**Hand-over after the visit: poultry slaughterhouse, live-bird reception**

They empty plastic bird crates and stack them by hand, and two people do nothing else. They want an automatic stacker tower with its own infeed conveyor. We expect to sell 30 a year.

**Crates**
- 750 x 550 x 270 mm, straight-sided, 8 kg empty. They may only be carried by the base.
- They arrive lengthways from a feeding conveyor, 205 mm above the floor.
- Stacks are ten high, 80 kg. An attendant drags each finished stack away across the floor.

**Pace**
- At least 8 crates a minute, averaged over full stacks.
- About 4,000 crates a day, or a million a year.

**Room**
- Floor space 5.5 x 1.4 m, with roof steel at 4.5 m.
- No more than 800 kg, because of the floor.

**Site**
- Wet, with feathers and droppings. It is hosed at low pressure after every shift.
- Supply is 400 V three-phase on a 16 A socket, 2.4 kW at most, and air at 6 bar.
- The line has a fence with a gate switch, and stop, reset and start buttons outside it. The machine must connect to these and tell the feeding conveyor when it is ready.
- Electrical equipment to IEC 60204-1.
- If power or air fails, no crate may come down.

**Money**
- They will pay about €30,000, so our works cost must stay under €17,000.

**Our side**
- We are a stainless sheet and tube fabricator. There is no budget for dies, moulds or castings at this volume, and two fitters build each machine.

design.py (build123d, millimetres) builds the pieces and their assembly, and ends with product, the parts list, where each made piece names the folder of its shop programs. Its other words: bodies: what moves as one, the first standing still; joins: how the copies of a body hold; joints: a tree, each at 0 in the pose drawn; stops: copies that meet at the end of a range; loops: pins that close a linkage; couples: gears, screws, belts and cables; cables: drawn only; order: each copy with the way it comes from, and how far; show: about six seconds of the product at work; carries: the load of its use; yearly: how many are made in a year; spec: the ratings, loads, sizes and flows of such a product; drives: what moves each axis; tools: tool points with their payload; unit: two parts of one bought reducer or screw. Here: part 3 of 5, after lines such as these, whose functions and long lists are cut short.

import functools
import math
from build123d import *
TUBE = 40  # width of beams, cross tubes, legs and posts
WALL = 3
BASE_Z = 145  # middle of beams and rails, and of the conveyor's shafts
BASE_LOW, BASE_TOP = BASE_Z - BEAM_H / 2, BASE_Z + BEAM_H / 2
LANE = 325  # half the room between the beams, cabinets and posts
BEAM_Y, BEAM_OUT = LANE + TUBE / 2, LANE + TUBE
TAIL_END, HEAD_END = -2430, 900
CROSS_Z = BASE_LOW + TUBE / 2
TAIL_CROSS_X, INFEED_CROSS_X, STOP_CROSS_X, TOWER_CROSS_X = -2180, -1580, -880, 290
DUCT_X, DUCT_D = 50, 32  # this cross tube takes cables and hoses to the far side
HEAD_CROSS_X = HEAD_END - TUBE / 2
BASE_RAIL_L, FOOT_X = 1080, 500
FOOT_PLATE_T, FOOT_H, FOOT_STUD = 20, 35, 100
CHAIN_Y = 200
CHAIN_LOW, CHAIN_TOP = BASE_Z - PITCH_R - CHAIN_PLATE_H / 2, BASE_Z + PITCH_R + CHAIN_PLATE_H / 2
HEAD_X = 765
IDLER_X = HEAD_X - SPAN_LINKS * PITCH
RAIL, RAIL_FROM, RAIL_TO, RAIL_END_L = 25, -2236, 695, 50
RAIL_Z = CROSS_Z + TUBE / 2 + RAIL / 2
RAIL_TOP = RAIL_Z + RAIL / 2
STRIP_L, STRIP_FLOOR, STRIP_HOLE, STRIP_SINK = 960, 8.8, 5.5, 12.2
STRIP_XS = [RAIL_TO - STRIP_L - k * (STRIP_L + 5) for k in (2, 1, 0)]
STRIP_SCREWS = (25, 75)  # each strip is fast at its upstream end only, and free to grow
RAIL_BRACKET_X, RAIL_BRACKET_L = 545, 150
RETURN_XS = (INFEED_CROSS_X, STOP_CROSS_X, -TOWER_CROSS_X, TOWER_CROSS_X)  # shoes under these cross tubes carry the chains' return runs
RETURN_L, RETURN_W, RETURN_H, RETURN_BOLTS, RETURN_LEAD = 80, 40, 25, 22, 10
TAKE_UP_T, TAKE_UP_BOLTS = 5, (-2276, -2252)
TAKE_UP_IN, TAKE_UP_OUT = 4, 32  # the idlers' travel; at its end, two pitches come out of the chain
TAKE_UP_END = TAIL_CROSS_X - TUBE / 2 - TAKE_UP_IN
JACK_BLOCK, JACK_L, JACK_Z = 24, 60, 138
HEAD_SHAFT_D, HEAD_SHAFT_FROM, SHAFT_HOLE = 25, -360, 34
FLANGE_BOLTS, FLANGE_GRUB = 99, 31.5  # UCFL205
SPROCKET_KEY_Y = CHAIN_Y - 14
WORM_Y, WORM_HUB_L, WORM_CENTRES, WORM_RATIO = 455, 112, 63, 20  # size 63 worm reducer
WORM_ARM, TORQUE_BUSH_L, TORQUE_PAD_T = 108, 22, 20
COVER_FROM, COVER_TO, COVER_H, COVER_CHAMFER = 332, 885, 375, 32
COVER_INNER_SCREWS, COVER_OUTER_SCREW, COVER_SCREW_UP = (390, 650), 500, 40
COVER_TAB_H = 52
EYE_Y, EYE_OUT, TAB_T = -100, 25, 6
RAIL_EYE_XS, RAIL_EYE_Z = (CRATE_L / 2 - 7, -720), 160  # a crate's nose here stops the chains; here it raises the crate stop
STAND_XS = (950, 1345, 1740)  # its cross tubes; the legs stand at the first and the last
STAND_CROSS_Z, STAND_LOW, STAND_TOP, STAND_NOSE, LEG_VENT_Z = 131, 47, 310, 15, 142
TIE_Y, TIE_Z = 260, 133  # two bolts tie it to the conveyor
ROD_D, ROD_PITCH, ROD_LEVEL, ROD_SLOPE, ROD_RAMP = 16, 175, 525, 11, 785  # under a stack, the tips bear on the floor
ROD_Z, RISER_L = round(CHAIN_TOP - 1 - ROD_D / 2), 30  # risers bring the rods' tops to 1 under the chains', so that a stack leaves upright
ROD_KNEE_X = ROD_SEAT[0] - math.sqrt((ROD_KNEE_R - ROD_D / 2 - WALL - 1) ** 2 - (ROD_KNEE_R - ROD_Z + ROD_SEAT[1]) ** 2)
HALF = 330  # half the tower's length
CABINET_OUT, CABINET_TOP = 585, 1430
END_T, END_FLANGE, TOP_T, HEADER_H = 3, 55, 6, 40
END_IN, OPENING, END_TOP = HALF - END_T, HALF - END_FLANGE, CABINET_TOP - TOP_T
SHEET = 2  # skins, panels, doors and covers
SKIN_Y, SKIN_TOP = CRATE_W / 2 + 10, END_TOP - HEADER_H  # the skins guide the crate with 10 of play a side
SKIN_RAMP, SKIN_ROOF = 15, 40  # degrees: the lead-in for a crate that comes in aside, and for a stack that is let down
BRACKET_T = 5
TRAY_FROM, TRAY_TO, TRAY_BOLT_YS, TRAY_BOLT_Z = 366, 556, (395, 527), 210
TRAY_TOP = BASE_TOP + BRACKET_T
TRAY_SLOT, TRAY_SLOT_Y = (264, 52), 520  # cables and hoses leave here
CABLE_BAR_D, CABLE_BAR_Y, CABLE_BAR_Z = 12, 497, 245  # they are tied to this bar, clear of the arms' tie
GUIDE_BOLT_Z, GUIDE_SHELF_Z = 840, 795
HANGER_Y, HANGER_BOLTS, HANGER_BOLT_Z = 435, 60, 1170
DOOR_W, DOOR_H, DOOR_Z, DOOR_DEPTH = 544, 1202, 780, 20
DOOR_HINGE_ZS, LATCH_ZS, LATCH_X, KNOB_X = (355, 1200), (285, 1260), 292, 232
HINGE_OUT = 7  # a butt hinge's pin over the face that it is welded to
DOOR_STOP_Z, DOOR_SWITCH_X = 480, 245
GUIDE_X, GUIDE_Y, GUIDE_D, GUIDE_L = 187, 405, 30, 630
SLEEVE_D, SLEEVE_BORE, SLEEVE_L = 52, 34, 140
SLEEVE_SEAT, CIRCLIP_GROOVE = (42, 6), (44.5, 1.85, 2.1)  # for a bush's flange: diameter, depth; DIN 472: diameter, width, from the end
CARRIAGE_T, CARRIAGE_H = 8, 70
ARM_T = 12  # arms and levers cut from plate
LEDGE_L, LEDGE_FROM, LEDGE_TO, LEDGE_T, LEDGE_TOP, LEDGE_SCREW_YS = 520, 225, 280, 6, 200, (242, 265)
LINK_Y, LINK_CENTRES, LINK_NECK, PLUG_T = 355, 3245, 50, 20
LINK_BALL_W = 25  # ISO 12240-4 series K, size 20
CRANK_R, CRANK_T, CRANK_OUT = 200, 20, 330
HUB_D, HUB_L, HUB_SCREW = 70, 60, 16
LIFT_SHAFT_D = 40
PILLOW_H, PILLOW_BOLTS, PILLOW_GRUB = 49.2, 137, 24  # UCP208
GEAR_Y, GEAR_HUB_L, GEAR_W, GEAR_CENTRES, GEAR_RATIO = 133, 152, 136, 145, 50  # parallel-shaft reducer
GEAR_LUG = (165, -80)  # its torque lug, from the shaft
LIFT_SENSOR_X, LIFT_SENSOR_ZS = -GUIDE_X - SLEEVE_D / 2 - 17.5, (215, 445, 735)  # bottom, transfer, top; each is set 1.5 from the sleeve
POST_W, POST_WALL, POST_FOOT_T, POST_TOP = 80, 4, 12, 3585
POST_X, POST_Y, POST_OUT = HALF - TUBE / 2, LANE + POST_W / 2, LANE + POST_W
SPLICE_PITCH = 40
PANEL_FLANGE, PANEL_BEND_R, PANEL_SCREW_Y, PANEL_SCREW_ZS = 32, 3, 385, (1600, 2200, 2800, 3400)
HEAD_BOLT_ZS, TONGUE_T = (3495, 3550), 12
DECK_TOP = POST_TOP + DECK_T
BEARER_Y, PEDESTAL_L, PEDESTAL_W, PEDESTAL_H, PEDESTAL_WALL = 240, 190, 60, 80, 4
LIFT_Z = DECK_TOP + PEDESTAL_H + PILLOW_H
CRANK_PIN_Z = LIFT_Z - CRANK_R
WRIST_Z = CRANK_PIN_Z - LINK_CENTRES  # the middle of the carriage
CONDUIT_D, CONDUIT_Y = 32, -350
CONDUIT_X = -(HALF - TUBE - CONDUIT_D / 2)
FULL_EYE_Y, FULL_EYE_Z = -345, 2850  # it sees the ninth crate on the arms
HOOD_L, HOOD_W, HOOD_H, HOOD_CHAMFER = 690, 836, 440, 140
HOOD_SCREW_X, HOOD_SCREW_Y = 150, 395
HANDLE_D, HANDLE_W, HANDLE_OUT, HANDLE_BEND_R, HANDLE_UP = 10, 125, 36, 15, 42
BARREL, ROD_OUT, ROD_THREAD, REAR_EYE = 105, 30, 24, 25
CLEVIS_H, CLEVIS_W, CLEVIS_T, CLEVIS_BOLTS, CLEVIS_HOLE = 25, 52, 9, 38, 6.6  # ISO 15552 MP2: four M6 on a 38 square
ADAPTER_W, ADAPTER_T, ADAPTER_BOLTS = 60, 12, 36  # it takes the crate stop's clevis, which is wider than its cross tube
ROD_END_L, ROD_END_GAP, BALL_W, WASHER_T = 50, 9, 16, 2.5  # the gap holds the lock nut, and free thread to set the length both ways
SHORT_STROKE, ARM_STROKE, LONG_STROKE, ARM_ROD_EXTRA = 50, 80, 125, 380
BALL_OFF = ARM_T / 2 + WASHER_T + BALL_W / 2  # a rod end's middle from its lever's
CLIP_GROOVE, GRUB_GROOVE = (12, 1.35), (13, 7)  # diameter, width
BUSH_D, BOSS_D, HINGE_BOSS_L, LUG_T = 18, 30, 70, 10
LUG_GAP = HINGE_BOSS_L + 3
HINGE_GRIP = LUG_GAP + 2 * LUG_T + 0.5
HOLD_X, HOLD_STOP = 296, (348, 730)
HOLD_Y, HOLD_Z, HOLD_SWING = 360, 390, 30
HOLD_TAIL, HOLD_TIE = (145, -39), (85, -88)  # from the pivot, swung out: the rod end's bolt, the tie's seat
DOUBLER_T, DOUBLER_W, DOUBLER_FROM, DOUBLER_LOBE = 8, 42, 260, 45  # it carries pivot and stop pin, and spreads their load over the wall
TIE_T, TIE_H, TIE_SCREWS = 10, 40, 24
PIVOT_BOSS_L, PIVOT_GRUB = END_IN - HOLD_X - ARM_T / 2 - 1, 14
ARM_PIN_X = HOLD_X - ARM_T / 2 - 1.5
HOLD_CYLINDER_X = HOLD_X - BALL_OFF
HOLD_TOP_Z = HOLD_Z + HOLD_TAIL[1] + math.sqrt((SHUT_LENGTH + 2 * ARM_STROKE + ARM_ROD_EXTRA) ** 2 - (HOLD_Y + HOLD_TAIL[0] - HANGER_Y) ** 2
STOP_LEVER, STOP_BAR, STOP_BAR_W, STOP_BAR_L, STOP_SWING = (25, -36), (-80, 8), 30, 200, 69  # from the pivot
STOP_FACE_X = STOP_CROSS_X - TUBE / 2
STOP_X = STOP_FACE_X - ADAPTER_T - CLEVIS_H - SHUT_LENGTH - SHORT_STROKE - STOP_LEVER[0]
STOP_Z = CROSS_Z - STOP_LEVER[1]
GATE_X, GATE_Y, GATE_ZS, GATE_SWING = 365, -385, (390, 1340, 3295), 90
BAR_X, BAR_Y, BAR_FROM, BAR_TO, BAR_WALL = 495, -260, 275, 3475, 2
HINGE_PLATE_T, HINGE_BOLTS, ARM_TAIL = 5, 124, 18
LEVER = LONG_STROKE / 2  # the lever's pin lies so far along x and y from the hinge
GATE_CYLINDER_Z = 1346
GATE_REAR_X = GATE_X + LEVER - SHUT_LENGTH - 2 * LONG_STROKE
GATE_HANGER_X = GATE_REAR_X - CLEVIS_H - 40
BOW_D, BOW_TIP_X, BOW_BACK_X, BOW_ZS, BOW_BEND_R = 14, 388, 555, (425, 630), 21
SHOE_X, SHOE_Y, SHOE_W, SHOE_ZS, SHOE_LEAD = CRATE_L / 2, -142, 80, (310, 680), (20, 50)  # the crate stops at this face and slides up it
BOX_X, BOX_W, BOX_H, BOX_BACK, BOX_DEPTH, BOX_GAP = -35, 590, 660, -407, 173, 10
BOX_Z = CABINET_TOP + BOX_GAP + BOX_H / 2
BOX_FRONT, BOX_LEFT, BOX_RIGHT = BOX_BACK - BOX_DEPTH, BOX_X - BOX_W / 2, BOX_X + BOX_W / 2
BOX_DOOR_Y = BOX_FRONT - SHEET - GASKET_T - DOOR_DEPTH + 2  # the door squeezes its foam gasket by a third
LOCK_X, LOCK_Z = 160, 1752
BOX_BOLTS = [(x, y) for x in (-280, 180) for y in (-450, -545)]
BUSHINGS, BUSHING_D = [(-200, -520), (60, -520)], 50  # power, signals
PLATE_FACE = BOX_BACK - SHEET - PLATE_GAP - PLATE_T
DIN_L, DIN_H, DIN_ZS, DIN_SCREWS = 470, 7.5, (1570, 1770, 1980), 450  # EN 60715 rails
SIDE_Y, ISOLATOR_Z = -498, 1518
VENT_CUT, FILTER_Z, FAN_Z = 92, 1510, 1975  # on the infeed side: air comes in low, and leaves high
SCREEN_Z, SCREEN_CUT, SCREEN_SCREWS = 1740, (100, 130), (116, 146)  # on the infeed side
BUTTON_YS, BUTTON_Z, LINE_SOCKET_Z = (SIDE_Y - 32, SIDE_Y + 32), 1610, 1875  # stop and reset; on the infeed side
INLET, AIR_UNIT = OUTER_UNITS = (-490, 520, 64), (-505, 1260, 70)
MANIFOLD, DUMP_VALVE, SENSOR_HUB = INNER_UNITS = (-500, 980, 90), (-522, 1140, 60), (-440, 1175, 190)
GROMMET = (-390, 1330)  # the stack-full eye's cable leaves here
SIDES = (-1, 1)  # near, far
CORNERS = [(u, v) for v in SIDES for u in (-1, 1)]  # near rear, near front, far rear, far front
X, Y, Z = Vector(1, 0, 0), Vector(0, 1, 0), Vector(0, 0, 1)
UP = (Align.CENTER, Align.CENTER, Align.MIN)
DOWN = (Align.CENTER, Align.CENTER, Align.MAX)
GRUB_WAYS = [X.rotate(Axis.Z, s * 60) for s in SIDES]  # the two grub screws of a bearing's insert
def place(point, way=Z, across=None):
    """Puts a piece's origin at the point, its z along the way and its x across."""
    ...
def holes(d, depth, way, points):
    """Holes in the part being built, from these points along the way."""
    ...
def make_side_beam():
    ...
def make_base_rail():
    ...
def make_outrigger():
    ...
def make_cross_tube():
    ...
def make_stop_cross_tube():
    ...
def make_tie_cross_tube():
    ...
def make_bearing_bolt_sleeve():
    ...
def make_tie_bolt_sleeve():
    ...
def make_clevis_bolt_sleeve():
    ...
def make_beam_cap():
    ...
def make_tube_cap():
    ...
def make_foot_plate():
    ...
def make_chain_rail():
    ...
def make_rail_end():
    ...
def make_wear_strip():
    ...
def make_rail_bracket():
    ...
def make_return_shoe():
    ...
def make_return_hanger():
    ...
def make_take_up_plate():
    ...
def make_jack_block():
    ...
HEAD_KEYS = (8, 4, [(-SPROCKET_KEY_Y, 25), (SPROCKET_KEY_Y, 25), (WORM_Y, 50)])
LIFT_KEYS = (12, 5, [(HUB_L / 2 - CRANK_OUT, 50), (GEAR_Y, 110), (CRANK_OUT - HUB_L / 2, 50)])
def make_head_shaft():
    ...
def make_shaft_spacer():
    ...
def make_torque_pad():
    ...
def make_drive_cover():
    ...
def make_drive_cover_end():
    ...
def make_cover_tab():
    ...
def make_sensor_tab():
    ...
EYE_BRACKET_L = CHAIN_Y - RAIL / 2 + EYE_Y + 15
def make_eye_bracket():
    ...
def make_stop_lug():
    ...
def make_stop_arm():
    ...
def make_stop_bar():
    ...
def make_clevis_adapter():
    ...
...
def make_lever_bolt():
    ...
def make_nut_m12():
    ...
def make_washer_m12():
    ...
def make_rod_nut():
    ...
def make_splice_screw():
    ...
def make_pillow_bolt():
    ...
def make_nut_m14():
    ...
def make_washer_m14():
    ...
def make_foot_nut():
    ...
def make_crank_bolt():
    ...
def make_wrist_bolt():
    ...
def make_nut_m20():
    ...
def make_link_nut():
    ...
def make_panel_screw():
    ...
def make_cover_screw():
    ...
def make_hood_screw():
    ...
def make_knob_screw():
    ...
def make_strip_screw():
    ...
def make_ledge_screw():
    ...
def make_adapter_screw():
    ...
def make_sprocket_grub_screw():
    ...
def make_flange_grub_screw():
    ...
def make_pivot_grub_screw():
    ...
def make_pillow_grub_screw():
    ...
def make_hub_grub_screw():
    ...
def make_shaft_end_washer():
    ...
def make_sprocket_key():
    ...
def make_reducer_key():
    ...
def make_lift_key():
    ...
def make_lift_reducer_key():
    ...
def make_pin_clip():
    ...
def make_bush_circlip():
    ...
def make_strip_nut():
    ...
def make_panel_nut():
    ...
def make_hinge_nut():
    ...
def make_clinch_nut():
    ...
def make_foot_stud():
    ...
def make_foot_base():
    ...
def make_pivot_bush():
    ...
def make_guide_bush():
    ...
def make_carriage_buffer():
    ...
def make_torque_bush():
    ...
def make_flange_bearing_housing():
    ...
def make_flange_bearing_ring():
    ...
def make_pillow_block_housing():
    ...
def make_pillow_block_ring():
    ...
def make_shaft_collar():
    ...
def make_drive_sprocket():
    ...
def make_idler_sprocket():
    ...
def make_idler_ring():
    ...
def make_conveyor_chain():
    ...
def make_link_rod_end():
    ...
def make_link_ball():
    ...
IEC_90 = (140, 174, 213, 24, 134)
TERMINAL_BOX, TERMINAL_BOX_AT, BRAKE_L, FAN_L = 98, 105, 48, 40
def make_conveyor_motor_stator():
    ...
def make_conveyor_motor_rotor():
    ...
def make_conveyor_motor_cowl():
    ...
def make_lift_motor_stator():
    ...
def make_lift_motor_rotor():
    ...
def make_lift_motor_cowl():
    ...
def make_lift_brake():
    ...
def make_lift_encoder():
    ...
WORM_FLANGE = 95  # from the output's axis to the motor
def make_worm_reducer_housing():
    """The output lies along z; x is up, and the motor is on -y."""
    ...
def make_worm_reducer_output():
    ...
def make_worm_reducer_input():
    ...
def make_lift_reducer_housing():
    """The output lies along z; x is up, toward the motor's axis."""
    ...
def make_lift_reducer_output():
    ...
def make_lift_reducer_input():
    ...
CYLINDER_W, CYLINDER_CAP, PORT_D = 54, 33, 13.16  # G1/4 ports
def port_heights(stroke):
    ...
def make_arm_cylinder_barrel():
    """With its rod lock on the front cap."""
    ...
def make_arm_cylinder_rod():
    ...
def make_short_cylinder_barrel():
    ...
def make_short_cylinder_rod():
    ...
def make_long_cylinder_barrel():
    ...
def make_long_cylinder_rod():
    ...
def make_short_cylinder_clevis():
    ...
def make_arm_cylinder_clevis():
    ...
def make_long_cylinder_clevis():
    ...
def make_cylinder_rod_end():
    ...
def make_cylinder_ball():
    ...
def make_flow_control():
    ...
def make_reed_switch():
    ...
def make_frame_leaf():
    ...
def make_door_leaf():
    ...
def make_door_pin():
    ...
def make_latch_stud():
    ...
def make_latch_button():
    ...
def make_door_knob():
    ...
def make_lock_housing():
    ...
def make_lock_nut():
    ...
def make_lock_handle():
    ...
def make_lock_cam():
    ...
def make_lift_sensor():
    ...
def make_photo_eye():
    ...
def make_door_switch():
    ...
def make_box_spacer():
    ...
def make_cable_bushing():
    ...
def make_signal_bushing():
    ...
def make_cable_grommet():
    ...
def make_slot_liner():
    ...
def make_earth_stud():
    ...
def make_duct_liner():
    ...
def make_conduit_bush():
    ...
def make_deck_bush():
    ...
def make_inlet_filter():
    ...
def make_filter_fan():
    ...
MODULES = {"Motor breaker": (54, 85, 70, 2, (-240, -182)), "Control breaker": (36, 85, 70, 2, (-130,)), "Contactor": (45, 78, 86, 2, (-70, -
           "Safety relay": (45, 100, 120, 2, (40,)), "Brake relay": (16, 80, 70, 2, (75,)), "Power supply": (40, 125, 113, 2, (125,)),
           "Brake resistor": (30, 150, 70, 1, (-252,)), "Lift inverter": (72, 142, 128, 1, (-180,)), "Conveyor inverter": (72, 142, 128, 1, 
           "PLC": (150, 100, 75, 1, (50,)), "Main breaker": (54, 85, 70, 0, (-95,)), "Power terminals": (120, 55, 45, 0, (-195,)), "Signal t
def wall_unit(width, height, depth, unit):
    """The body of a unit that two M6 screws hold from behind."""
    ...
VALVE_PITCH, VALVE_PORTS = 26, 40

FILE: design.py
def make_valve_manifold():
    with BuildPart() as manifold:
        add(wall_unit(116, 110, 28, MANIFOLD))
        with GridLocations(VALVE_PITCH, 1, 4, 1):
            with Locations((0, 0, 28)):
                Box(22, 104, 28, align=UP)
        with Locations((0, 0, 56)):
            with GridLocations(VALVE_PITCH, VALVE_PORTS, 4, 2):
                Cylinder(7, 14, align=UP)
    return manifold.part


def make_air_service_unit():
    with BuildPart() as unit:
        add(wall_unit(56, 84, 60, AIR_UNIT))
        with Locations(place((0, 0, 32), Y)):
            Cylinder(17, 85, align=UP)  # regulator's knob
            Cylinder(21, 125, align=DOWN)  # filter bowl
        Cylinder(14, 25, align=DOWN)  # its outlet passes the wall
        holes(20.96, 15, -X, [(28, 0, 32)])  # G1/2 inlet
    return unit.part


DUMP_BODY, DUMP_COIL = (54, 76, 64), 30


def make_dump_valve():
    with BuildPart() as valve:
        add(wall_unit(*DUMP_BODY, DUMP_VALVE))
        with Locations((0, 0, DUMP_BODY[2])):
            Box(DUMP_COIL, DUMP_COIL, DUMP_COIL, align=UP)
        with Locations(place((0, -DUMP_BODY[1] / 2, 46), -Y)):
            Cylinder(9, 25, align=UP)  # silencer
    return valve.part


HUB_PORTS = (26, 22)


def make_sensor_hub():
    with BuildPart() as hub:
        add(wall_unit(56, 210, 24, SENSOR_HUB))
        with Locations((0, 0, 24)):
            with GridLocations(*HUB_PORTS, 2, 8):
                Cylinder(7.5, 26, align=UP)  # keyed M12 plugs
    return hub.part


# ---- Places


def side(v):
    """Turns what is drawn for the far side round to the near one."""
    return Rot(0, 0, 90 - 90 * v)


def copies(piece, places):
    return [at * piece for at in places]


FLIP = Rot(180, 0, 0)
RAIL_Y, CABINET_Y = CABINET_OUT - TUBE / 2, (LANE + CABINET_OUT) / 2
LEGS = [(STAND_XS[1 + u], v * (BEAM_Y + END_T)) for u, v in CORNERS]
FEET = [*[(TAIL_CROSS_X, v * BEAM_Y, BASE_LOW - FOOT_PLATE_T) for v in SIDES], *[(u * FOOT_X, v * RAIL_Y, BASE_LOW - FOOT_PLATE_T) for u, v in CORNERS], *[(x, y, STAND_LOW) for x, y in LEGS]]
CROSS_TUBES = [*[(x, 0, CROSS_Z) for x in (TAIL_CROSS_X, INFEED_CROSS_X, -TOWER_CROSS_X, DUCT_X, TOWER_CROSS_X)], *[(x, 0, STAND_CROSS_Z) for x in STAND_XS[1:]]]
COVER_FIXINGS = [*[place((x, LANE, BASE_TOP), -Y) for x in COVER_INNER_SCREWS], place((COVER_OUTER_SCREW, CABINET_OUT, BASE_TOP), Y, -X)]
EYES = [*[place((x + u * (TUBE / 2 + EYE_OUT), EYE_Y, BASE_Z), -Z, u * X) for x, u in ((INFEED_CROSS_X, 1), (HEAD_CROSS_X, -1))], place((-HALF - EYE_OUT, FULL_EYE_Y, FULL_EYE_Z), -Y, -X),
        *[place((x, EYE_Y, RAIL_EYE_Z), -Z, Y) for x in RAIL_EYE_XS]]  # crate arriving, exit clear, stack full, crate in place, crate passing the stop
RETURN_SHOES = [place((x, v * CHAIN_Y, CHAIN_LOW), v * Y, -v * X) for v in SIDES for x in RETURN_XS]
RETURN_FIXINGS = [at * Pos(s * RETURN_BOLTS / 2, -RETURN_H / 2, RETURN_W / 2) for at in RETURN_SHOES for s in SIDES]
HEAD_SHAFT = place((HEAD_X, 0, BASE_Z), Y, Z)
HEAD_BEARINGS = [place((HEAD_X, v * LANE, BASE_Z), -v * Y) for v in SIDES]
FLANGE_RINGS = [place((HEAD_X, v * LANE, BASE_Z), -v * Y, Z) for v in SIDES]
PILLOW_RINGS = [place((0, v * BEARER_Y, LIFT_Z), -v * Y, Z) for v in SIDES]
FLANGE_GRUBS = [at * place(way * (HEAD_SHAFT_D / 2 + 6) + Z * FLANGE_GRUB, way, Z) for at in FLANGE_RINGS for way in GRUB_WAYS]
PILLOW_GRUBS = [at * place(way * (LIFT_SHAFT_D / 2 + 8) + Z * PILLOW_GRUB, way, Z) for at in PILLOW_RINGS for way in GRUB_WAYS]
SPROCKETS = [place((HEAD_X, v * CHAIN_Y, BASE_Z), -v * Y, Z) for v in SIDES]
IDLERS = [place((IDLER_X, v * CHAIN_Y, BASE_Z), Y) for v in SIDES]
JACKS = [place((TAKE_UP_END, v * CHAIN_Y + (RAIL + JACK_BLOCK) / 2 + TAKE_UP_T, JACK_Z), -X) for v in SIDES]
STRIP_FIXINGS = [Pos(x + s, v * CHAIN_Y, RAIL_TOP) for v in SIDES for x in STRIP_XS for s in STRIP_SCREWS]
PANEL_FIXINGS = [place((u * (HALF - TUBE), v * PANEL_SCREW_Y, z), -u * X) for u in SIDES for v in SIDES for z in PANEL_SCREW_ZS]
SLEEVE_ENDS = [place((u * GUIDE_X, v * GUIDE_Y, WRIST_Z + s * SLEEVE_L / 2), s * Z) for u, v in CORNERS for s in SIDES]
CONVEYOR_MOTOR = place((HEAD_X - WORM_FLANGE, WORM_Y, BASE_Z + WORM_CENTRES), X)
LIFT_SHAFT = place((0, 0, LIFT_Z), Y, Z)
LIFT_MOTOR = place((0, GEAR_Y - GEAR_W / 2, LIFT_Z + GEAR_CENTRES), Y, -Z)
TORQUE_BUSHES = [place((HEAD_X + WORM_ARM, BEAM_OUT + TORQUE_PAD_T, BASE_Z), Y), place((GEAR_LUG[0], GEAR_Y + TORQUE_BUSH_L / 2, LIFT_Z + GEAR_LUG[1]), -Y)]
TIES = [place((HEAD_END, v * TIE_Y, TIE_Z), X) for v in SIDES]
PILLOW_FEET = [Pos(u * PILLOW_BOLTS / 2, v * BEARER_Y, LIFT_Z - PILLOW_H) for u, v in CORNERS]
LINK_ENDS = [place((0, v * LINK_Y, z), way, Y) for z, way in ((WRIST_Z, -Z), (CRANK_PIN_Z, Z)) for v in SIDES]
HUBS = [place((0, v * (CRANK_OUT - HUB_L), LIFT_Z), v * Y, Z) for v in SIDES]
HINGES = [*[Pos(GATE_X, GATE_Y, z) for z in GATE_ZS], place((STOP_X, 0, STOP_Z), -Y)]  # the retaining bar's three, the crate stop's
HINGE_PINS = [at * Pos(0, 0, LUG_GAP / 2 + LUG_T) for at in HINGES]
ARM_PINS = [place((u * ARM_PIN_X, v * HOLD_Y, HOLD_Z), -u * X, Z) for u, v in CORNERS]
ARM_TIES = [place((0, v * (HOLD_Y + HOLD_TIE[0]), HOLD_Z + HOLD_TIE[1]), v * Y) for v in SIDES]
PIVOT_BOSSES = [place((u * END_IN, v * HOLD_Y, HOLD_Z), -u * X, Z) for u, v in CORNERS]
HINGE_FIXINGS = [place((HALF, GATE_Y, z + s * HINGE_BOLTS / 2), X) for z in GATE_ZS for s in SIDES]
BRACKET_FIXINGS = [*[(place((u * HALF, v * y, TRAY_BOLT_Z), u * X), END_T) for u, v in CORNERS for y in TRAY_BOLT_YS],
                   *[(place((u * HALF, v * GUIDE_Y, GUIDE_BOLT_Z), u * X), END_T) for u, v in CORNERS],
                   *[(place((HALF, v * HANGER_Y + s * HANGER_BOLTS / 2, HANGER_BOLT_Z), X), END_T) for s, v in CORNERS],
                   *[(Pos(GATE_HANGER_X, GATE_Y - LEVER + s * HANGER_BOLTS / 2, CABINET_TOP), TOP_T) for s in SIDES]]  # each with the wall that it passes

# Rear pin, front pin, pin axis, the side of the lever that the rod end lies on, stroke: near arms, far arms, crate stop, retaining bar
CYLINDERS = [*[(Vector(HOLD_CYLINDER_X, v * HANGER_Y, HOLD_TOP_Z), Vector(HOLD_CYLINDER_X, v * (HOLD_Y + HOLD_TAIL[0]), HOLD_Z + HOLD_TAIL[1]), -v * X, -X, ARM_STROKE) for v in SIDES],
             (Vector(STOP_FACE_X - ADAPTER_T - CLEVIS_H, 0, CROSS_Z), Vector(STOP_X + STOP_LEVER[0], 0, CROSS_Z), Y, Y, SHORT_STROKE),
             (Vector(GATE_REAR_X, GATE_Y - LEVER, GATE_CYLINDER_Z), Vector(GATE_X + LEVER, GATE_Y - LEVER, GATE_CYLINDER_Z), Z, Z, LONG_STROKE)]
BARRELS = [place(rear, (front - rear).normalized(), axis) for rear, front, axis, _, _ in CYLINDERS]
RODS = [place(front, (front - rear).normalized(), axis) for rear, front, axis, _, _ in CYLINDERS]
CLEVISES = [place(c[0], way, c[2]) for c, way in zip(CYLINDERS, (-Z, -Z, -X, X))]
CLEVIS_FIXINGS = [CLEVISES[k] * FLIP * Pos(u * CLEVIS_BOLTS / 2, v * CLEVIS_BOLTS / 2, CLEVIS_H) for k in (0, 1, 3, 2) for u, v in CORNERS]  # on three hangers, then on the adapter
LEVER_PINS = [place(c[1], c[3]) for c in CYLINDERS]
PORTS = [at * place((0, CYLINDER_W / 2, z), Y, way) for at, c, way in zip(BARRELS, CYLINDERS, (-X, X, -X, -X)) for z in port_heights(c[4])]
REEDS = [at * place((0, CYLINDER_W / 2 - 6, z), Y) for at, c in zip(BARRELS, CYLINDERS) for z in (REAR_EYE + BARREL / 2, REAR_EYE + BARREL / 2 + c[4])]

DOOR_HINGES = [*[side(v) * place((OPENING - 1.5, CABINET_OUT + HINGE_OUT, z), -Z, -X) for v in SIDES for z in DOOR_HINGE_ZS],
               *[place((BOX_LEFT - HINGE_OUT, BOX_FRONT - 3, BOX_Z + s * 230), -Z, -Y) for s in SIDES]]
LATCHES = [side(v) * place((-LATCH_X, CABINET_OUT, z), Y, -X) for v in SIDES for z in LATCH_ZS]
KNOBS = [side(v) * place((-KNOB_X, CABINET_OUT, z), Y) for v in SIDES for z in LATCH_ZS]
DOOR_STOPS = [side(v) * place((-DOOR_SWITCH_X, CABINET_OUT - DOOR_DEPTH - TAB_T, DOOR_STOP_Z), Y, -X) for v in SIDES]
BOX = place((BOX_X, BOX_BACK, BOX_Z), -Y)
LOCK = place((LOCK_X, BOX_DOOR_Y, LOCK_Z), -Y)
STOP_BUTTON, RESET_BUTTON = [place((BOX_LEFT, y, BUTTON_Z), -X, -Y) for y in BUTTON_YS]
BOX_FILTER, SCREEN, LINE_SOCKET, BOX_FAN = [place((BOX_LEFT, SIDE_Y, z), -X, -Y) for z in (FILTER_Z, SCREEN_Z, LINE_SOCKET_Z, FAN_Z)]
ISOLATOR = place((BOX_RIGHT, SIDE_Y, ISOLATOR_Z), X)
EARTH_STUDS = [Pos(BOX_LEFT + 80, -490, BOX_Z - BOX_H / 2 + SHEET), place((BOX_LEFT + 60, BOX_DOOR_Y + SHEET, 1490), Y), place((-120, -535, END_TOP), -Z),
               *[side(v) * at for at in (place((END_IN, 540, 270), -X), place((240, CABINET_OUT - SHEET, 270), -Y)) for v in SIDES]]  # box, its door, frame, cabinets, their doors
BEHIND = Pos(0, 0, -SHEET) * FLIP  # the other face of a sheet


def on_rail(name):
    row, xs = MODULES[name][3:]
    return [place((x, PLATE_FACE - DIN_H, DIN_ZS[row]), -Y) for x in xs]


if __name__ == "__main__":
    assembly = Compound(children=[
        *copies(make_side_beam(), [Pos(0, v * BEAM_Y, BASE_Z) for v in SIDES]),  # Side beam
        *copies(make_base_rail(), [Pos(0, v * RAIL_Y, BASE_Z) for v in SIDES]),  # Base rail
        *copies(make_outrigger(), [Pos(u * POST_X, v * CABINET_Y, BASE_Z) for u, v in CORNERS]),  # Outrigger
        *copies(make_cross_tube(), [Pos(p) for p in CROSS_TUBES]),  # Cross tube
        Pos(STOP_CROSS_X, 0, CROSS_Z) * make_stop_cross_tube(),  # Stop cross tube-1
        *copies(make_tie_cross_tube(), [Pos(HEAD_CROSS_X, 0, CROSS_Z), Pos(STAND_XS[0], 0, STAND_CROSS_Z)]),  # Tie cross tube
        *copies(make_bearing_bolt_sleeve(), [at * Pos(s * FLANGE_BOLTS / 2, 0, -TUBE) for at in HEAD_BEARINGS for s in SIDES]),  # Bearing bolt sleeve
        *copies(make_tie_bolt_sleeve(), [place((x - TUBE / 2, v * TIE_Y, z), X) for x, z in ((HEAD_CROSS_X, CROSS_Z), (STAND_XS[0], STAND_CROSS_Z)) for v in SIDES]),  # Tie bolt sleeve
        *copies(make_clevis_bolt_sleeve(), [place((STOP_FACE_X, s * ADAPTER_BOLTS / 2, CROSS_Z), X) for s in SIDES]),  # Clevis bolt sleeve
        *copies(make_beam_cap(), [place((HEAD_END if u > 0 else TAIL_END, v * BEAM_Y, BASE_Z), u * X) for u, v in CORNERS]),  # Beam cap
        *copies(make_beam_cap(), [place((u * BASE_RAIL_L / 2, v * RAIL_Y, BASE_Z), u * X) for u, v in CORNERS]),  # Beam cap
        *copies(make_foot_plate(), [Pos(p) for p in FEET]),  # Foot plate
        *copies(make_foot_nut(), [Pos(p) * FLIP for p in FEET]),  # Foot nut
        *copies(make_foot_stud(), [Pos(x, y, FOOT_H) for x, y, _ in FEET]),  # Foot stud
        *copies(make_foot_base(), [Pos(x, y, 0) for x, y, _ in FEET]),  # Foot base
        *copies(make_chain_rail(), [Pos(0, v * CHAIN_Y, RAIL_Z) for v in SIDES]),  # Chain rail
        *copies(make_rail_end(), [Pos(RAIL_FROM, v * CHAIN_Y, RAIL_Z) for v in SIDES]),  # Rail end
        *copies(make_rail_bracket(), [Pos(RAIL_BRACKET_X, v * (LANE + CHAIN_Y + RAIL / 2) / 2, BASE_TOP - WALL - 1) * FLIP for v in SIDES]),  # Rail bracket
        *copies(make_wear_strip(), [Pos(x, v * CHAIN_Y, RAIL_TOP) for v in SIDES for x in STRIP_XS]),  # Wear strip
        *copies(make_strip_nut(), STRIP_FIXINGS),  # Strip nut
        *copies(make_strip_screw(), [at * Pos(0, 0, STRIP_FLOOR - 0.5) for at in STRIP_FIXINGS]),  # Strip screw
        *copies(make_return_hanger(), [at * Pos(0, 0, -RETURN_W / 2) for at in RETURN_SHOES]),  # Return hanger
        *copies(make_return_shoe(), RETURN_SHOES),  # Return shoe
        *copies(make_washer_m6(), RETURN_FIXINGS),  # Washer M6
        *copies(make_return_bolt(), [at * Pos(0, 0, 1.6) for at in RETURN_FIXINGS]),  # Return bolt
        *copies(make_take_up_plate(), [Pos(IDLER_X, v * CHAIN_Y + RAIL / 2, BASE_Z) for v in SIDES]),  # Take up plate
        *copies(make_take_up_bolt(), [place((x, v * CHAIN_Y + RAIL / 2 + TAKE_UP_T, RAIL_Z), Y) for v in SIDES for x in TAKE_UP_BOLTS]),  # Take up bolt
        *copies(make_jack_block(), JACKS),  # Jack block
        *copies(make_jack_nut(), [at * Pos(0, 0, ARM_T) for at in JACKS]),  # Jack nut
        *copies(make_jack_screw(), [at * Pos(0, 0, JACK_L - TAKE_UP_IN) for at in JACKS]),  # Jack screw
        *copies(make_idler_sprocket(), [at * Rot(0, 0, 90) for at in IDLERS]),  # Idler sprocket
        *copies(make_idler_ring(), IDLERS),  # Idler ring
        *copies(make_idler_bolt(), [at * FLIP * Pos(0, 0, RAIL / 2) for at in IDLERS]),  # Idler bolt
        *copies(make_nut_m12(), [at * Pos(0, 0, RAIL / 2 + TAKE_UP_T) for at in IDLERS]),  # Nut M12
        *copies(make_conveyor_chain(), IDLERS),  # Conveyor chain
        *copies(make_flange_bearing_housing(), HEAD_BEARINGS),  # Flange bearing housing
        *copies(make_flange_bearing_ring(), FLANGE_RINGS),  # Flange bearing ring
        *copies(make_flange_grub_screw(), FLANGE_GRUBS),  # Flange grub screw
        *copies(make_bearing_bolt(), [at * Pos(s * FLANGE_BOLTS / 2, 0, -TUBE) * FLIP for at in HEAD_BEARINGS for s in SIDES]),  # Bearing bolt
        HEAD_SHAFT * make_head_shaft(),  # Head shaft-1
        *copies(make_drive_sprocket(), SPROCKETS),  # Drive sprocket
        *copies(make_sprocket_key(), [HEAD_SHAFT * Pos(HEAD_SHAFT_D / 2 - HEAD_KEYS[1], 0, v * SPROCKET_KEY_Y) for v in SIDES]),  # Sprocket key
        *copies(make_sprocket_grub_screw(), [at * place((27.5, 0, 18), X) for at in SPROCKETS]),  # Sprocket grub screw
        HEAD_SHAFT * Pos(HEAD_SHAFT_D / 2 - HEAD_KEYS[1], 0, WORM_Y) * make_reducer_key(),  # Reducer key-1
        HEAD_SHAFT * Pos(0, 0, WORM_Y - WORM_HUB_L / 2) * FLIP * make_shaft_spacer(),  # Shaft spacer-1
        HEAD_SHAFT * Pos(0, 0, WORM_Y) * make_worm_reducer_housing(),  # Worm reducer housing-1
        HEAD_SHAFT * Pos(0, 0, WORM_Y) * make_worm_reducer_output(),  # Worm reducer output-1
        CONVEYOR_MOTOR * make_worm_reducer_input(),  # Worm reducer input-1
        CONVEYOR_MOTOR * make_conveyor_motor_stator(),  # Conveyor motor stator-1
        CONVEYOR_MOTOR * make_conveyor_motor_rotor(),  # Conveyor motor rotor-1
        CONVEYOR_MOTOR * make_conveyor_motor_cowl(),  # Conveyor motor cowl-1
        HEAD_SHAFT * Pos(0, 0, WORM_Y + WORM_HUB_L / 2) * make_shaft_end_washer(),  # Shaft end washer-1
        HEAD_SHAFT * Pos(0, 0, WORM_Y + WORM_HUB_L / 2 + 3) * make_shaft_end_bolt(),  # Shaft end bolt-1
        TORQUE_BUSHES[0] * FLIP * make_torque_pad(),  # Torque pad-1

        *copies(make_torque_bush(), TORQUE_BUSHES),  # Torque bush
        *copies(make_torque_bolt(), [at * Pos(0, 0, TORQUE_BUSH_L + WASHER_T) for at in TORQUE_BUSHES]),  # Torque bolt
        Pos(0, CABINET_Y, BASE_TOP) * make_drive_cover(),  # Drive cover-1
        place((COVER_TO - SHEET, CABINET_Y, BASE_TOP), X) * make_drive_cover_end(),  # Drive cover end-1
        *copies(make_cover_tab(), [at * Pos(0, COVER_TAB_H / 2, -SHEET - TAB_T) for at in COVER_FIXINGS]),  # Cover tab
        *copies(make_cover_screw(), [at * Pos(0, COVER_SCREW_UP, 0) for at in COVER_FIXINGS]),  # Cover screw
        *copies(make_sensor_tab(), [at * Pos(20 - EYE_OUT, 0, -TAB_T) for at in EYES[:3]]),  # Sensor tab
        *copies(make_eye_bracket(), [at * Pos(15 - EYE_BRACKET_L / 2, 0, -TAB_T) for at in EYES[3:]]),  # Eye bracket
        *copies(make_photo_eye(), EYES),  # Photo eye
        *copies(make_stop_lug(), [HINGES[3] * Pos(0, 0, s * (LUG_GAP + LUG_T) / 2) for s in SIDES]),  # Stop lug
        HINGES[3] * Pos(0, 0, BALL_OFF) * make_stop_arm(),  # Stop arm-1
        Pos(STOP_X + STOP_BAR[0], 0, STOP_Z + STOP_BAR[1]) * make_stop_bar(),  # Stop bar-1
        *copies(make_stand_leg(), [Pos(x, y, STAND_LOW + FOOT_PLATE_T) * side(v) for (x, y), (_, v) in zip(LEGS, CORNERS)]),  # Stand leg
        *copies(make_tube_cap(), [Pos(x, y, STAND_TOP) for x, y in LEGS]),  # Tube cap
        *copies(make_side_plate(), [place((STAND_XS[1], v * LANE, (STAND_TOP + STAND_CROSS_Z - TUBE / 2) / 2), X, -v * Z) for v in SIDES]),  # Side plate
        *copies(make_rod_riser(), [place((x, k * ROD_PITCH - LUG_T / 2, ROD_Z - (ROD_D + RISER_H) / 2), Y) for k in (-1, 0, 1) for x in STAND_XS[:2]]),  # Rod riser
        *copies(make_slide_rod(), [Pos(ROD_KNEE_X, k * ROD_PITCH, ROD_Z) for k in (-1, 0, 1)]),  # Slide rod
        *copies(make_tie_spacer(), TIES),  # Tie spacer
        *copies(make_washer_m10(), [at * Pos(0, 0, z) for z in (TIE_SPACER[2] + TUBE, -TUBE - 2) for at in TIES]),  # Washer M10
        *copies(make_tie_bolt(), [at * Pos(0, 0, TIE_SPACER[2] + TUBE + 2) for at in TIES]),  # Tie bolt
        Pos(-HALF, 0, 0) * make_near_rear_end(),  # Near rear end-1
        Pos(HALF, 0, 0) * make_near_front_end(),  # Near front end-1
        Pos(-HALF, 0, 0) * make_far_rear_end(),  # Far rear end-1
        Pos(HALF, 0, 0) * make_far_front_end(),  # Far front end-1
        Pos() * make_near_inner_skin(),  # Near inner skin-1
        Pos() * make_far_inner_skin(),  # Far inner skin-1
        *copies(make_skin_roof(), [Pos(0, v * SKIN_Y, SKIN_TOP) * Rot(90 - v * (90 - SKIN_ROOF), 0, 0) * Pos(0, 0, v * SHEET / 2) for v in SIDES]),  # Skin roof
        *copies(make_cabinet_header(), [side(v) * place((0, y, END_TOP - HEADER_H / 2), Y) for v in SIDES for y in (LANE, CABINET_OUT - END_T)]),  # Cabinet header
        Pos(0, 0, END_TOP) * make_near_cabinet_top(),  # Near cabinet top-1
        Pos(0, 0, END_TOP) * make_far_cabinet_top(),  # Far cabinet top-1
        Pos(0, LANE - ROD_D / 2, CABINET_TOP - TOP_T / 2) * side(-1) * make_back_bow(),  # Back bow-1
        *copies(make_floor_tray(), [side(v) * Pos(0, 0, BASE_TOP) for v in SIDES]),  # Floor tray
        *copies(make_slot_liner(), [Pos(0, v * TRAY_SLOT_Y, BASE_TOP) for v in SIDES]),  # Slot liner
        *copies(make_cable_bar(), [place((0, v * CABLE_BAR_Y, CABLE_BAR_Z), X) for v in SIDES]),  # Cable bar
        *copies(make_guide_bracket(), [Pos(u * GUIDE_X, v * GUIDE_Y, GUIDE_SHELF_Z) * side(u) for u, v in CORNERS]),  # Guide bracket
        *copies(make_arm_cylinder_hanger(), [Pos(END_IN, v * HANGER_Y, HOLD_TOP_Z + CLEVIS_H) for v in SIDES]),  # Arm cylinder hanger
        place((GATE_REAR_X - CLEVIS_H, GATE_Y - LEVER, END_TOP), -X, Z) * make_bar_cylinder_hanger(),  # Bar cylinder hanger-1
        *copies(make_bracket_bolt(), [at for at, _ in BRACKET_FIXINGS]),  # Bracket bolt
        *copies(make_nut_m10(), [at * FLIP * Pos(0, 0, wall + BRACKET_T) for at, wall in BRACKET_FIXINGS]),  # Nut M10
        *copies(make_nut_m10(), [at * Pos(s * FLANGE_BOLTS / 2, 0, 14) for at in HEAD_BEARINGS for s in SIDES]),  # Nut M10
        *copies(make_nut_m10(), [at * FLIP * Pos(0, 0, TUBE + 2) for at in TIES]),  # Nut M10
        *copies(make_cabinet_door(), [side(v) * place((0, CABINET_OUT, DOOR_Z), -Y) for v in SIDES]),  # Cabinet door
        *copies(make_frame_leaf(), DOOR_HINGES),  # Frame leaf
        *copies(make_door_leaf(), DOOR_HINGES),  # Door leaf
        *copies(make_door_pin(), [at * FLIP for at in DOOR_HINGES]),  # Door pin
        *copies(make_latch_stud(), LATCHES),  # Latch stud
        *copies(make_latch_button(), LATCHES),  # Latch button
        *copies(make_door_knob(), KNOBS),  # Door knob
        *copies(make_knob_screw(), [at * BEHIND for at in KNOBS]),  # Knob screw
        *copies(make_door_stop(), [at * Pos((END_IN - DOOR_SWITCH_X - 16) / 2, 0, 0) for at in DOOR_STOPS]),  # Door stop
        *copies(make_door_switch(), [at * FLIP for at in DOOR_STOPS]),  # Door switch
        *copies(make_guide_post(), [Pos(u * GUIDE_X, v * GUIDE_Y, TRAY_TOP) for u, v in CORNERS]),  # Guide post
        *copies(make_guide_bolt(), [Pos(u * GUIDE_X, v * GUIDE_Y, BASE_TOP) * FLIP for u, v in CORNERS]),  # Guide bolt
        *copies(make_carriage_buffer(), [Pos(u * GUIDE_X, v * GUIDE_Y, TRAY_TOP) for u, v in CORNERS]),  # Carriage buffer
        *copies(make_carriage_sleeve(), [Pos(u * GUIDE_X, v * GUIDE_Y, WRIST_Z) for u, v in CORNERS]),  # Carriage sleeve
        *copies(make_guide_bush(), [at * Pos(0, 0, -SLEEVE_SEAT[1]) for at in SLEEVE_ENDS]),  # Guide bush
        *copies(make_bush_circlip(), [at * FLIP * Pos(0, 0, CIRCLIP_GROOVE[2]) for at in SLEEVE_ENDS]),  # Bush circlip
        *copies(make_carriage_plate(), [side(v) * place((0, GUIDE_Y - CARRIAGE_T / 2, WRIST_Z), Y) for v in SIDES]),  # Carriage plate
        *copies(make_ledge_arm(), [Pos(u * GUIDE_X, 0, 0) * side(v) for u, v in CORNERS]),  # Ledge arm
        *copies(make_lifting_ledge(), [side(v) * Pos(0, 0, LEDGE_TOP) for v in SIDES]),  # Lifting ledge
        *copies(make_ledge_screw(), [Pos(u * GUIDE_X, v * y, LEDGE_TOP) for u, v in CORNERS for y in LEDGE_SCREW_YS]),  # Ledge screw
        Pos(LIFT_SENSOR_X + BRACKET_T, -GUIDE_Y, TRAY_TOP) * make_sensor_mast(),  # Sensor mast-1
        *copies(make_lift_sensor(), [place((LIFT_SENSOR_X, -GUIDE_Y, z), -X) for z in LIFT_SENSOR_ZS]),  # Lift sensor
        *copies(make_lift_link(), [Pos(0, v * LINK_Y, WRIST_Z + LINK_NECK + PLUG_T) for v in SIDES]),  # Lift link
        *copies(make_link_plug(), [at * FLIP * Pos(0, 0, LINK_NECK) for at in LINK_ENDS]),  # Link plug
        *copies(make_link_nut(), [at * Pos(0, 0, -LINK_NECK) for at in LINK_ENDS]),  # Link nut
        *copies(make_link_rod_end(), LINK_ENDS),  # Link rod end
        *copies(make_link_ball(), LINK_ENDS),  # Link ball
        *copies(make_wrist_spacer(), [side(v) * place((0, LINK_Y + LINK_BALL_W / 2, WRIST_Z), Y) for v in SIDES]),  # Wrist spacer
        *copies(make_wrist_bolt(), [side(v) * place((0, GUIDE_Y + CARRIAGE_T / 2, WRIST_Z), Y) for v in SIDES]),  # Wrist bolt
        *copies(make_nut_m20(), [side(v) * place((0, LINK_Y - LINK_BALL_W / 2, WRIST_Z), -Y) for v in SIDES]),  # Nut M20
        *copies(make_crank_spacer(), [side(v) * place((0, CRANK_OUT, CRANK_PIN_Z), Y) for v in SIDES]),  # Crank spacer
        *copies(make_crank_bolt(), [side(v) * place((0, LINK_Y + LINK_BALL_W / 2, CRANK_PIN_Z), Y) for v in SIDES]),  # Crank bolt
        *copies(make_holding_arm(), [Pos(u * HOLD_X, v * HOLD_Y, HOLD_Z) * side(v) for u, v in CORNERS]),  # Holding arm
        *copies(make_arm_tie(), ARM_TIES),  # Arm tie
        *copies(make_arm_tie_bolt(), [at * Pos(u * HOLD_X, s * TIE_SCREWS / 2, TIE_T) for at in ARM_TIES for u, s in CORNERS]),  # Arm tie bolt
        *copies(make_pivot_doubler(), [Pos(u * (END_IN - DOUBLER_T / 2), v * HOLD_Y, HOLD_Z) * side(v) for u, v in CORNERS]),  # Pivot doubler
        *copies(make_pivot_boss(), PIVOT_BOSSES),  # Pivot boss
        *copies(make_pivot_grub_screw(), [at * place((GRUB_GROOVE[0] / 2 + 8, 0, PIVOT_GRUB), X) for at in PIVOT_BOSSES]),  # Pivot grub screw
        *copies(make_arm_pin(), ARM_PINS),  # Arm pin
        *copies(make_arm_stop_pin(), [place((u * HALF, v * HOLD_STOP[0], HOLD_STOP[1]), u * X) for u, v in CORNERS]),  # Arm stop pin
        *copies(make_hinge_pin(), HINGE_PINS),  # Hinge pin
        *copies(make_hinge_boss(), [at * Pos(0, 0, -HINGE_BOSS_L / 2) for at in HINGES]),  # Hinge boss
        *copies(make_pivot_bush(), [at * Pos(0, 0, ARM_PIN_X + ARM_T / 2 - HOLD_X) for at in ARM_PINS]),  # Pivot bush
        *copies(make_pivot_bush(), [at * place((0, 0, s * HINGE_BOSS_L / 2), s * Z) for at in HINGES for s in SIDES]),  # Pivot bush
        *copies(make_pin_clip(), [at * Pos(0, 0, -HINGE_GRIP - CLIP_GROOVE[1]) for at in HINGE_PINS]),  # Pin clip
        *copies(make_arm_cylinder_barrel(), BARRELS[:2]),  # Arm cylinder barrel
        *copies(make_arm_cylinder_rod(), RODS[:2]),  # Arm cylinder rod
        *copies(make_arm_cylinder_clevis(), CLEVISES[:2]),  # Arm cylinder clevis
        BARRELS[2] * make_short_cylinder_barrel(),  # Short cylinder barrel-1
        RODS[2] * make_short_cylinder_rod(),  # Short cylinder rod-1
        CLEVISES[2] * make_short_cylinder_clevis(),  # Short cylinder clevis-1
        BARRELS[3] * make_long_cylinder_barrel(),  # Long cylinder barrel-1
        RODS[3] * make_long_cylinder_rod(),  # Long cylinder rod-1
        CLEVISES[3] * make_long_cylinder_clevis(),  # Long cylinder clevis-1
        CLEVISES[2] * FLIP * Pos(0, 0, CLEVIS_H) * make_clevis_adapter(),  # Clevis adapter-1
        *copies(make_clevis_bolt(), [at * Pos(0, 0, BRACKET_T) for at in CLEVIS_FIXINGS[:12]]),  # Clevis bolt
        *copies(make_adapter_screw(), [at * Pos(0, 0, ADAPTER_T) for at in CLEVIS_FIXINGS[12:]]),  # Adapter screw
        *copies(make_nut_m6(), [at * FLIP * Pos(0, 0, CLEVIS_T) for at in CLEVIS_FIXINGS]),  # Nut M6
        *copies(make_long_clevis_bolt(), [CLEVISES[2] * FLIP * Pos(s * ADAPTER_BOLTS / 2, 0, CLEVIS_H + ADAPTER_T + TUBE) for s in SIDES]),  # Long clevis bolt
        *copies(make_cylinder_rod_end(), RODS),  # Cylinder rod end
        *copies(make_cylinder_ball(), RODS),  # Cylinder ball
        *copies(make_rod_nut(), [at * FLIP * Pos(0, 0, ROD_END_L) for at in RODS]),  # Rod nut
        *copies(make_lever_bolt(), [at * Pos(0, 0, BALL_W / 2) for at in LEVER_PINS]),  # Lever bolt
        *copies(make_washer_m12(), [at * FLIP * Pos(0, 0, BALL_W / 2) for at in LEVER_PINS]),  # Washer M12
        *copies(make_washer_m12(), [at * Pos(0, 0, TORQUE_BUSH_L) for at in TORQUE_BUSHES]),  # Washer M12
        *copies(make_flow_control(), PORTS),  # Flow control
        *copies(make_reed_switch(), REEDS),  # Reed switch
        *copies(make_right_post(), [side(v) * Pos(POST_X, POST_Y, 0) for v in SIDES]),  # Right post
        Pos(-POST_X, POST_Y, 0) * side(-1) * make_left_post(),  # Left post-1
        Pos(POST_X, -POST_Y, 0) * make_hinge_post(),  # Hinge post-1
        *copies(make_post_foot(), [Pos(u * POST_X, v * POST_Y, CABINET_TOP) for u, v in CORNERS]),  # Post foot
        *copies(make_splice_screw(), [Pos(u * POST_X, v * POST_Y + s * SPLICE_PITCH / 2, END_TOP) * FLIP for u, v in CORNERS for s in SIDES]),  # Splice screw
        Pos(CONDUIT_X, CONDUIT_Y, CABINET_TOP + 4) * make_cable_conduit(),  # Cable conduit-1
        *copies(make_column_panel(), [Pos(0, v * POST_OUT, 0) * side(-v) for v in SIDES]),  # Column panel
        *copies(make_panel_nut(), PANEL_FIXINGS),  # Panel nut
        *copies(make_panel_screw(), [at * Pos(0, 0, SHEET) for at in PANEL_FIXINGS]),  # Panel screw
        Pos(0, 0, POST_TOP) * make_head_deck(),  # Head deck-1
        *copies(make_head_beam(), [Pos(u * POST_X, 0, POST_TOP - POST_W / 2) for u in SIDES]),  # Head beam
        *copies(make_head_bearer(), [side(v) * Pos(0, y, POST_TOP - POST_W / 2) for v, y in ((-1, BEARER_Y), (1, BEARER_Y), (1, GEAR_Y + (TORQUE_BUSH_L + ARM_T) / 2))]),  # Head bearer
        Pos(0, 0, POST_TOP - POST_W - SHEET) * make_head_ceiling(),  # Head ceiling-1
        *copies(make_head_tongue(), [Pos(u * (HALF - POST_WALL - TONGUE_T / 2), v * POST_Y, POST_TOP) for u, v in CORNERS]),  # Head tongue
        *copies(make_head_bolt(), [place((u * HALF, v * POST_Y, z), u * X) for u in SIDES for v in SIDES for z in HEAD_BOLT_ZS]),  # Head bolt
        *copies(make_bearing_pedestal(), [Pos(0, v * BEARER_Y, DECK_TOP + PEDESTAL_H / 2) for v in SIDES]),  # Bearing pedestal
        TORQUE_BUSHES[1] * Pos(0, 0, -ARM_T) * make_torque_lug(),  # Torque lug-1
        *copies(make_pillow_block_housing(), [side(v) * Pos(0, BEARER_Y, LIFT_Z - PILLOW_H) for v in SIDES]),  # Pillow block housing
        *copies(make_pillow_block_ring(), PILLOW_RINGS),  # Pillow block ring
        *copies(make_pillow_grub_screw(), PILLOW_GRUBS),  # Pillow grub screw
        *copies(make_washer_m14(), [at * Pos(0, 0, 18) for at in PILLOW_FEET]),  # Washer M14
        *copies(make_pillow_bolt(), [at * Pos(0, 0, 18 + WASHER_T) for at in PILLOW_FEET]),  # Pillow bolt
        *copies(make_nut_m14(), [at * FLIP * Pos(0, 0, PEDESTAL_WALL) for at in PILLOW_FEET]),  # Nut M14
        LIFT_SHAFT * make_lift_shaft(),  # Lift shaft-1
        *copies(make_lift_key(), [LIFT_SHAFT * Pos(LIFT_SHAFT_D / 2 - LIFT_KEYS[1], 0, y) for y, _ in LIFT_KEYS[2][::2]]),  # Lift key
        LIFT_SHAFT * Pos(LIFT_SHAFT_D / 2 - LIFT_KEYS[1], 0, GEAR_Y) * make_lift_reducer_key(),  # Lift reducer key-1
        LIFT_SHAFT * Pos(0, 0, GEAR_Y - GEAR_HUB_L / 2) * FLIP * make_shaft_collar(),  # Shaft collar-1
        *copies(make_crank_hub(), HUBS),  # Crank hub
        *copies(make_hub_grub_screw(), [at * place((HUB_D / 2, 0, HUB_SCREW), X) for at in HUBS]),  # Hub grub screw
        *copies(make_crank_arm(), [place((0, v * (CRANK_OUT - CRANK_T / 2), LIFT_Z), Y, -Z) for v in SIDES]),  # Crank arm
        LIFT_SHAFT * Pos(0, 0, GEAR_Y) * make_lift_reducer_housing(),  # Lift reducer housing-1
        LIFT_SHAFT * Pos(0, 0, GEAR_Y) * make_lift_reducer_output(),  # Lift reducer output-1
        LIFT_MOTOR * make_lift_reducer_input(),  # Lift reducer input-1
        LIFT_MOTOR * make_lift_motor_stator(),  # Lift motor stator-1
        LIFT_MOTOR * make_lift_motor_rotor(),  # Lift motor rotor-1
        LIFT_MOTOR * make_lift_motor_cowl(),  # Lift motor cowl-1
        LIFT_MOTOR * Pos(0, 0, -IEC_90[2]) * make_lift_brake(),  # Lift brake-1
        LIFT_MOTOR * Pos(0, 0, -IEC_90[2] - BRAKE_L - FAN_L) * make_lift_encoder(),  # Lift encoder-1
        Pos(0, 0, DECK_TOP) * make_hood(),  # Hood-1
        *copies(make_hood_end(), [side(v) * place((0, HOOD_W / 2, DECK_TOP), -Y) for v in SIDES]),  # Hood end
        *copies(make_hood_handle(), [side(u) * Pos(HOOD_L / 2, -HANDLE_W / 2, DECK_TOP + HANDLE_UP) for u in SIDES]),  # Hood handle
        *copies(make_clinch_nut(), [Pos(u * HOOD_SCREW_X, v * HOOD_SCREW_Y, DECK_TOP + SHEET) for u, v in CORNERS]),  # Clinch nut
        *copies(make_clinch_nut(), [at * FLIP * Pos(0, 0, END_T) for at in LATCHES]),  # Clinch nut
        *copies(make_hood_screw(), [Pos(u * HOOD_SCREW_X, v * HOOD_SCREW_Y, POST_TOP) * FLIP for u, v in CORNERS]),  # Hood screw
        Pos(BAR_X, BAR_Y, 0) * make_retaining_bar(),  # Retaining bar-1
        *copies(make_bar_arm(), HINGES[:3]),  # Bar arm
        *copies(make_bar_elbow(), [Pos(BAR_X, GATE_Y, z) for z in GATE_ZS]),  # Bar elbow
        *copies(make_tube_cap(), [*[at * place((-ARM_TAIL, 0, 0), -X) for at in HINGES[:3]], Pos(BAR_X, BAR_Y, BAR_TO)]),  # Tube cap
        LEVER_PINS[3] * Pos(0, 0, -BALL_OFF) * make_bar_lever(),  # Bar lever-1
        place((BOW_TIP_X, BAR_Y, BOW_ZS[0]), -Y) * make_stop_bow(),  # Stop bow-1
        Pos(BAR_X + TUBE / 2, BAR_Y, BOW_ZS[1] - BOW_D / 2) * make_bow_gusset(),  # Bow gusset-1
        *copies(make_shoe_rib(), [Pos(0, 0, z) for z in BOW_ZS]),  # Shoe rib
        Pos(SHOE_X, SHOE_Y, 0) * make_stop_shoe(),  # Stop shoe-1
        *copies(make_hinge_plate(), [place((HALF, GATE_Y, z), X) for z in GATE_ZS]),  # Hinge plate
        *copies(make_hinge_lug(), [at * Pos(0, 0, s * (LUG_GAP + LUG_T) / 2) for at in HINGES[:3] for s in SIDES]),  # Hinge lug
        *copies(make_hinge_bolt(), [at * Pos(0, 0, HINGE_PLATE_T) for at in HINGE_FIXINGS]),  # Hinge bolt
        *copies(make_nut_m8(), [at * FLIP * Pos(0, 0, END_T) for at in HINGE_FIXINGS[:4]]),  # Nut M8
        *copies(make_hinge_nut(), HINGE_FIXINGS[4:]),  # Hinge nut
        BOX * make_control_box(),  # Control box-1
        BOX * Pos(0, 0, BOX_DEPTH) * make_box_rim(),  # Box rim-1
        BOX * Pos(0, 0, BOX_DEPTH + SHEET) * make_box_gasket(),  # Box gasket-1
        place((BOX_X, BOX_DOOR_Y, BOX_Z), Y, -X) * make_box_door(),  # Box door-1
        *copies(make_hinge_packer(), [at * place((12, -HINGE_OUT, 0), -Y) for at in DOOR_HINGES[4:]]),  # Hinge packer
        LOCK * make_lock_housing(),  # Lock housing-1
        LOCK * BEHIND * make_lock_nut(),  # Lock nut-1
        LOCK * make_lock_handle(),  # Lock handle-1
        LOCK * make_lock_cam(),  # Lock cam-1
        *copies(make_box_spacer(), [Pos(x, y, CABINET_TOP) for x, y in BOX_BOLTS]),  # Box spacer
        *copies(make_box_bolt(), [Pos(x, y, CABINET_TOP + BOX_GAP + SHEET) for x, y in BOX_BOLTS]),  # Box bolt
        *copies(make_nut_m8(), [Pos(x, y, END_TOP) * FLIP for x, y in BOX_BOLTS]),  # Nut M8
        Pos(*BUSHINGS[0], END_TOP) * make_cable_bushing(),  # Cable bushing-1
        Pos(*BUSHINGS[1], END_TOP) * make_signal_bushing(),  # Signal bushing-1
        place((-END_IN, *GROMMET), -X) * make_cable_grommet(),  # Cable grommet-1
        *copies(make_earth_stud(), EARTH_STUDS),  # Earth stud
        BOX_FAN * make_filter_fan(),  # Filter fan-1
        BOX_FILTER * make_inlet_filter(),  # Inlet filter-1
        place((DUCT_X, -BEAM_OUT - 5, CROSS_Z), Y) * make_duct_liner(),  # Duct liner-1
        Pos(CONDUIT_X, CONDUIT_Y, CABINET_TOP) * FLIP * make_conduit_bush(),  # Conduit bush-1
        Pos(CONDUIT_X, CONDUIT_Y, POST_TOP) * make_deck_bush(),  # Deck bush-1
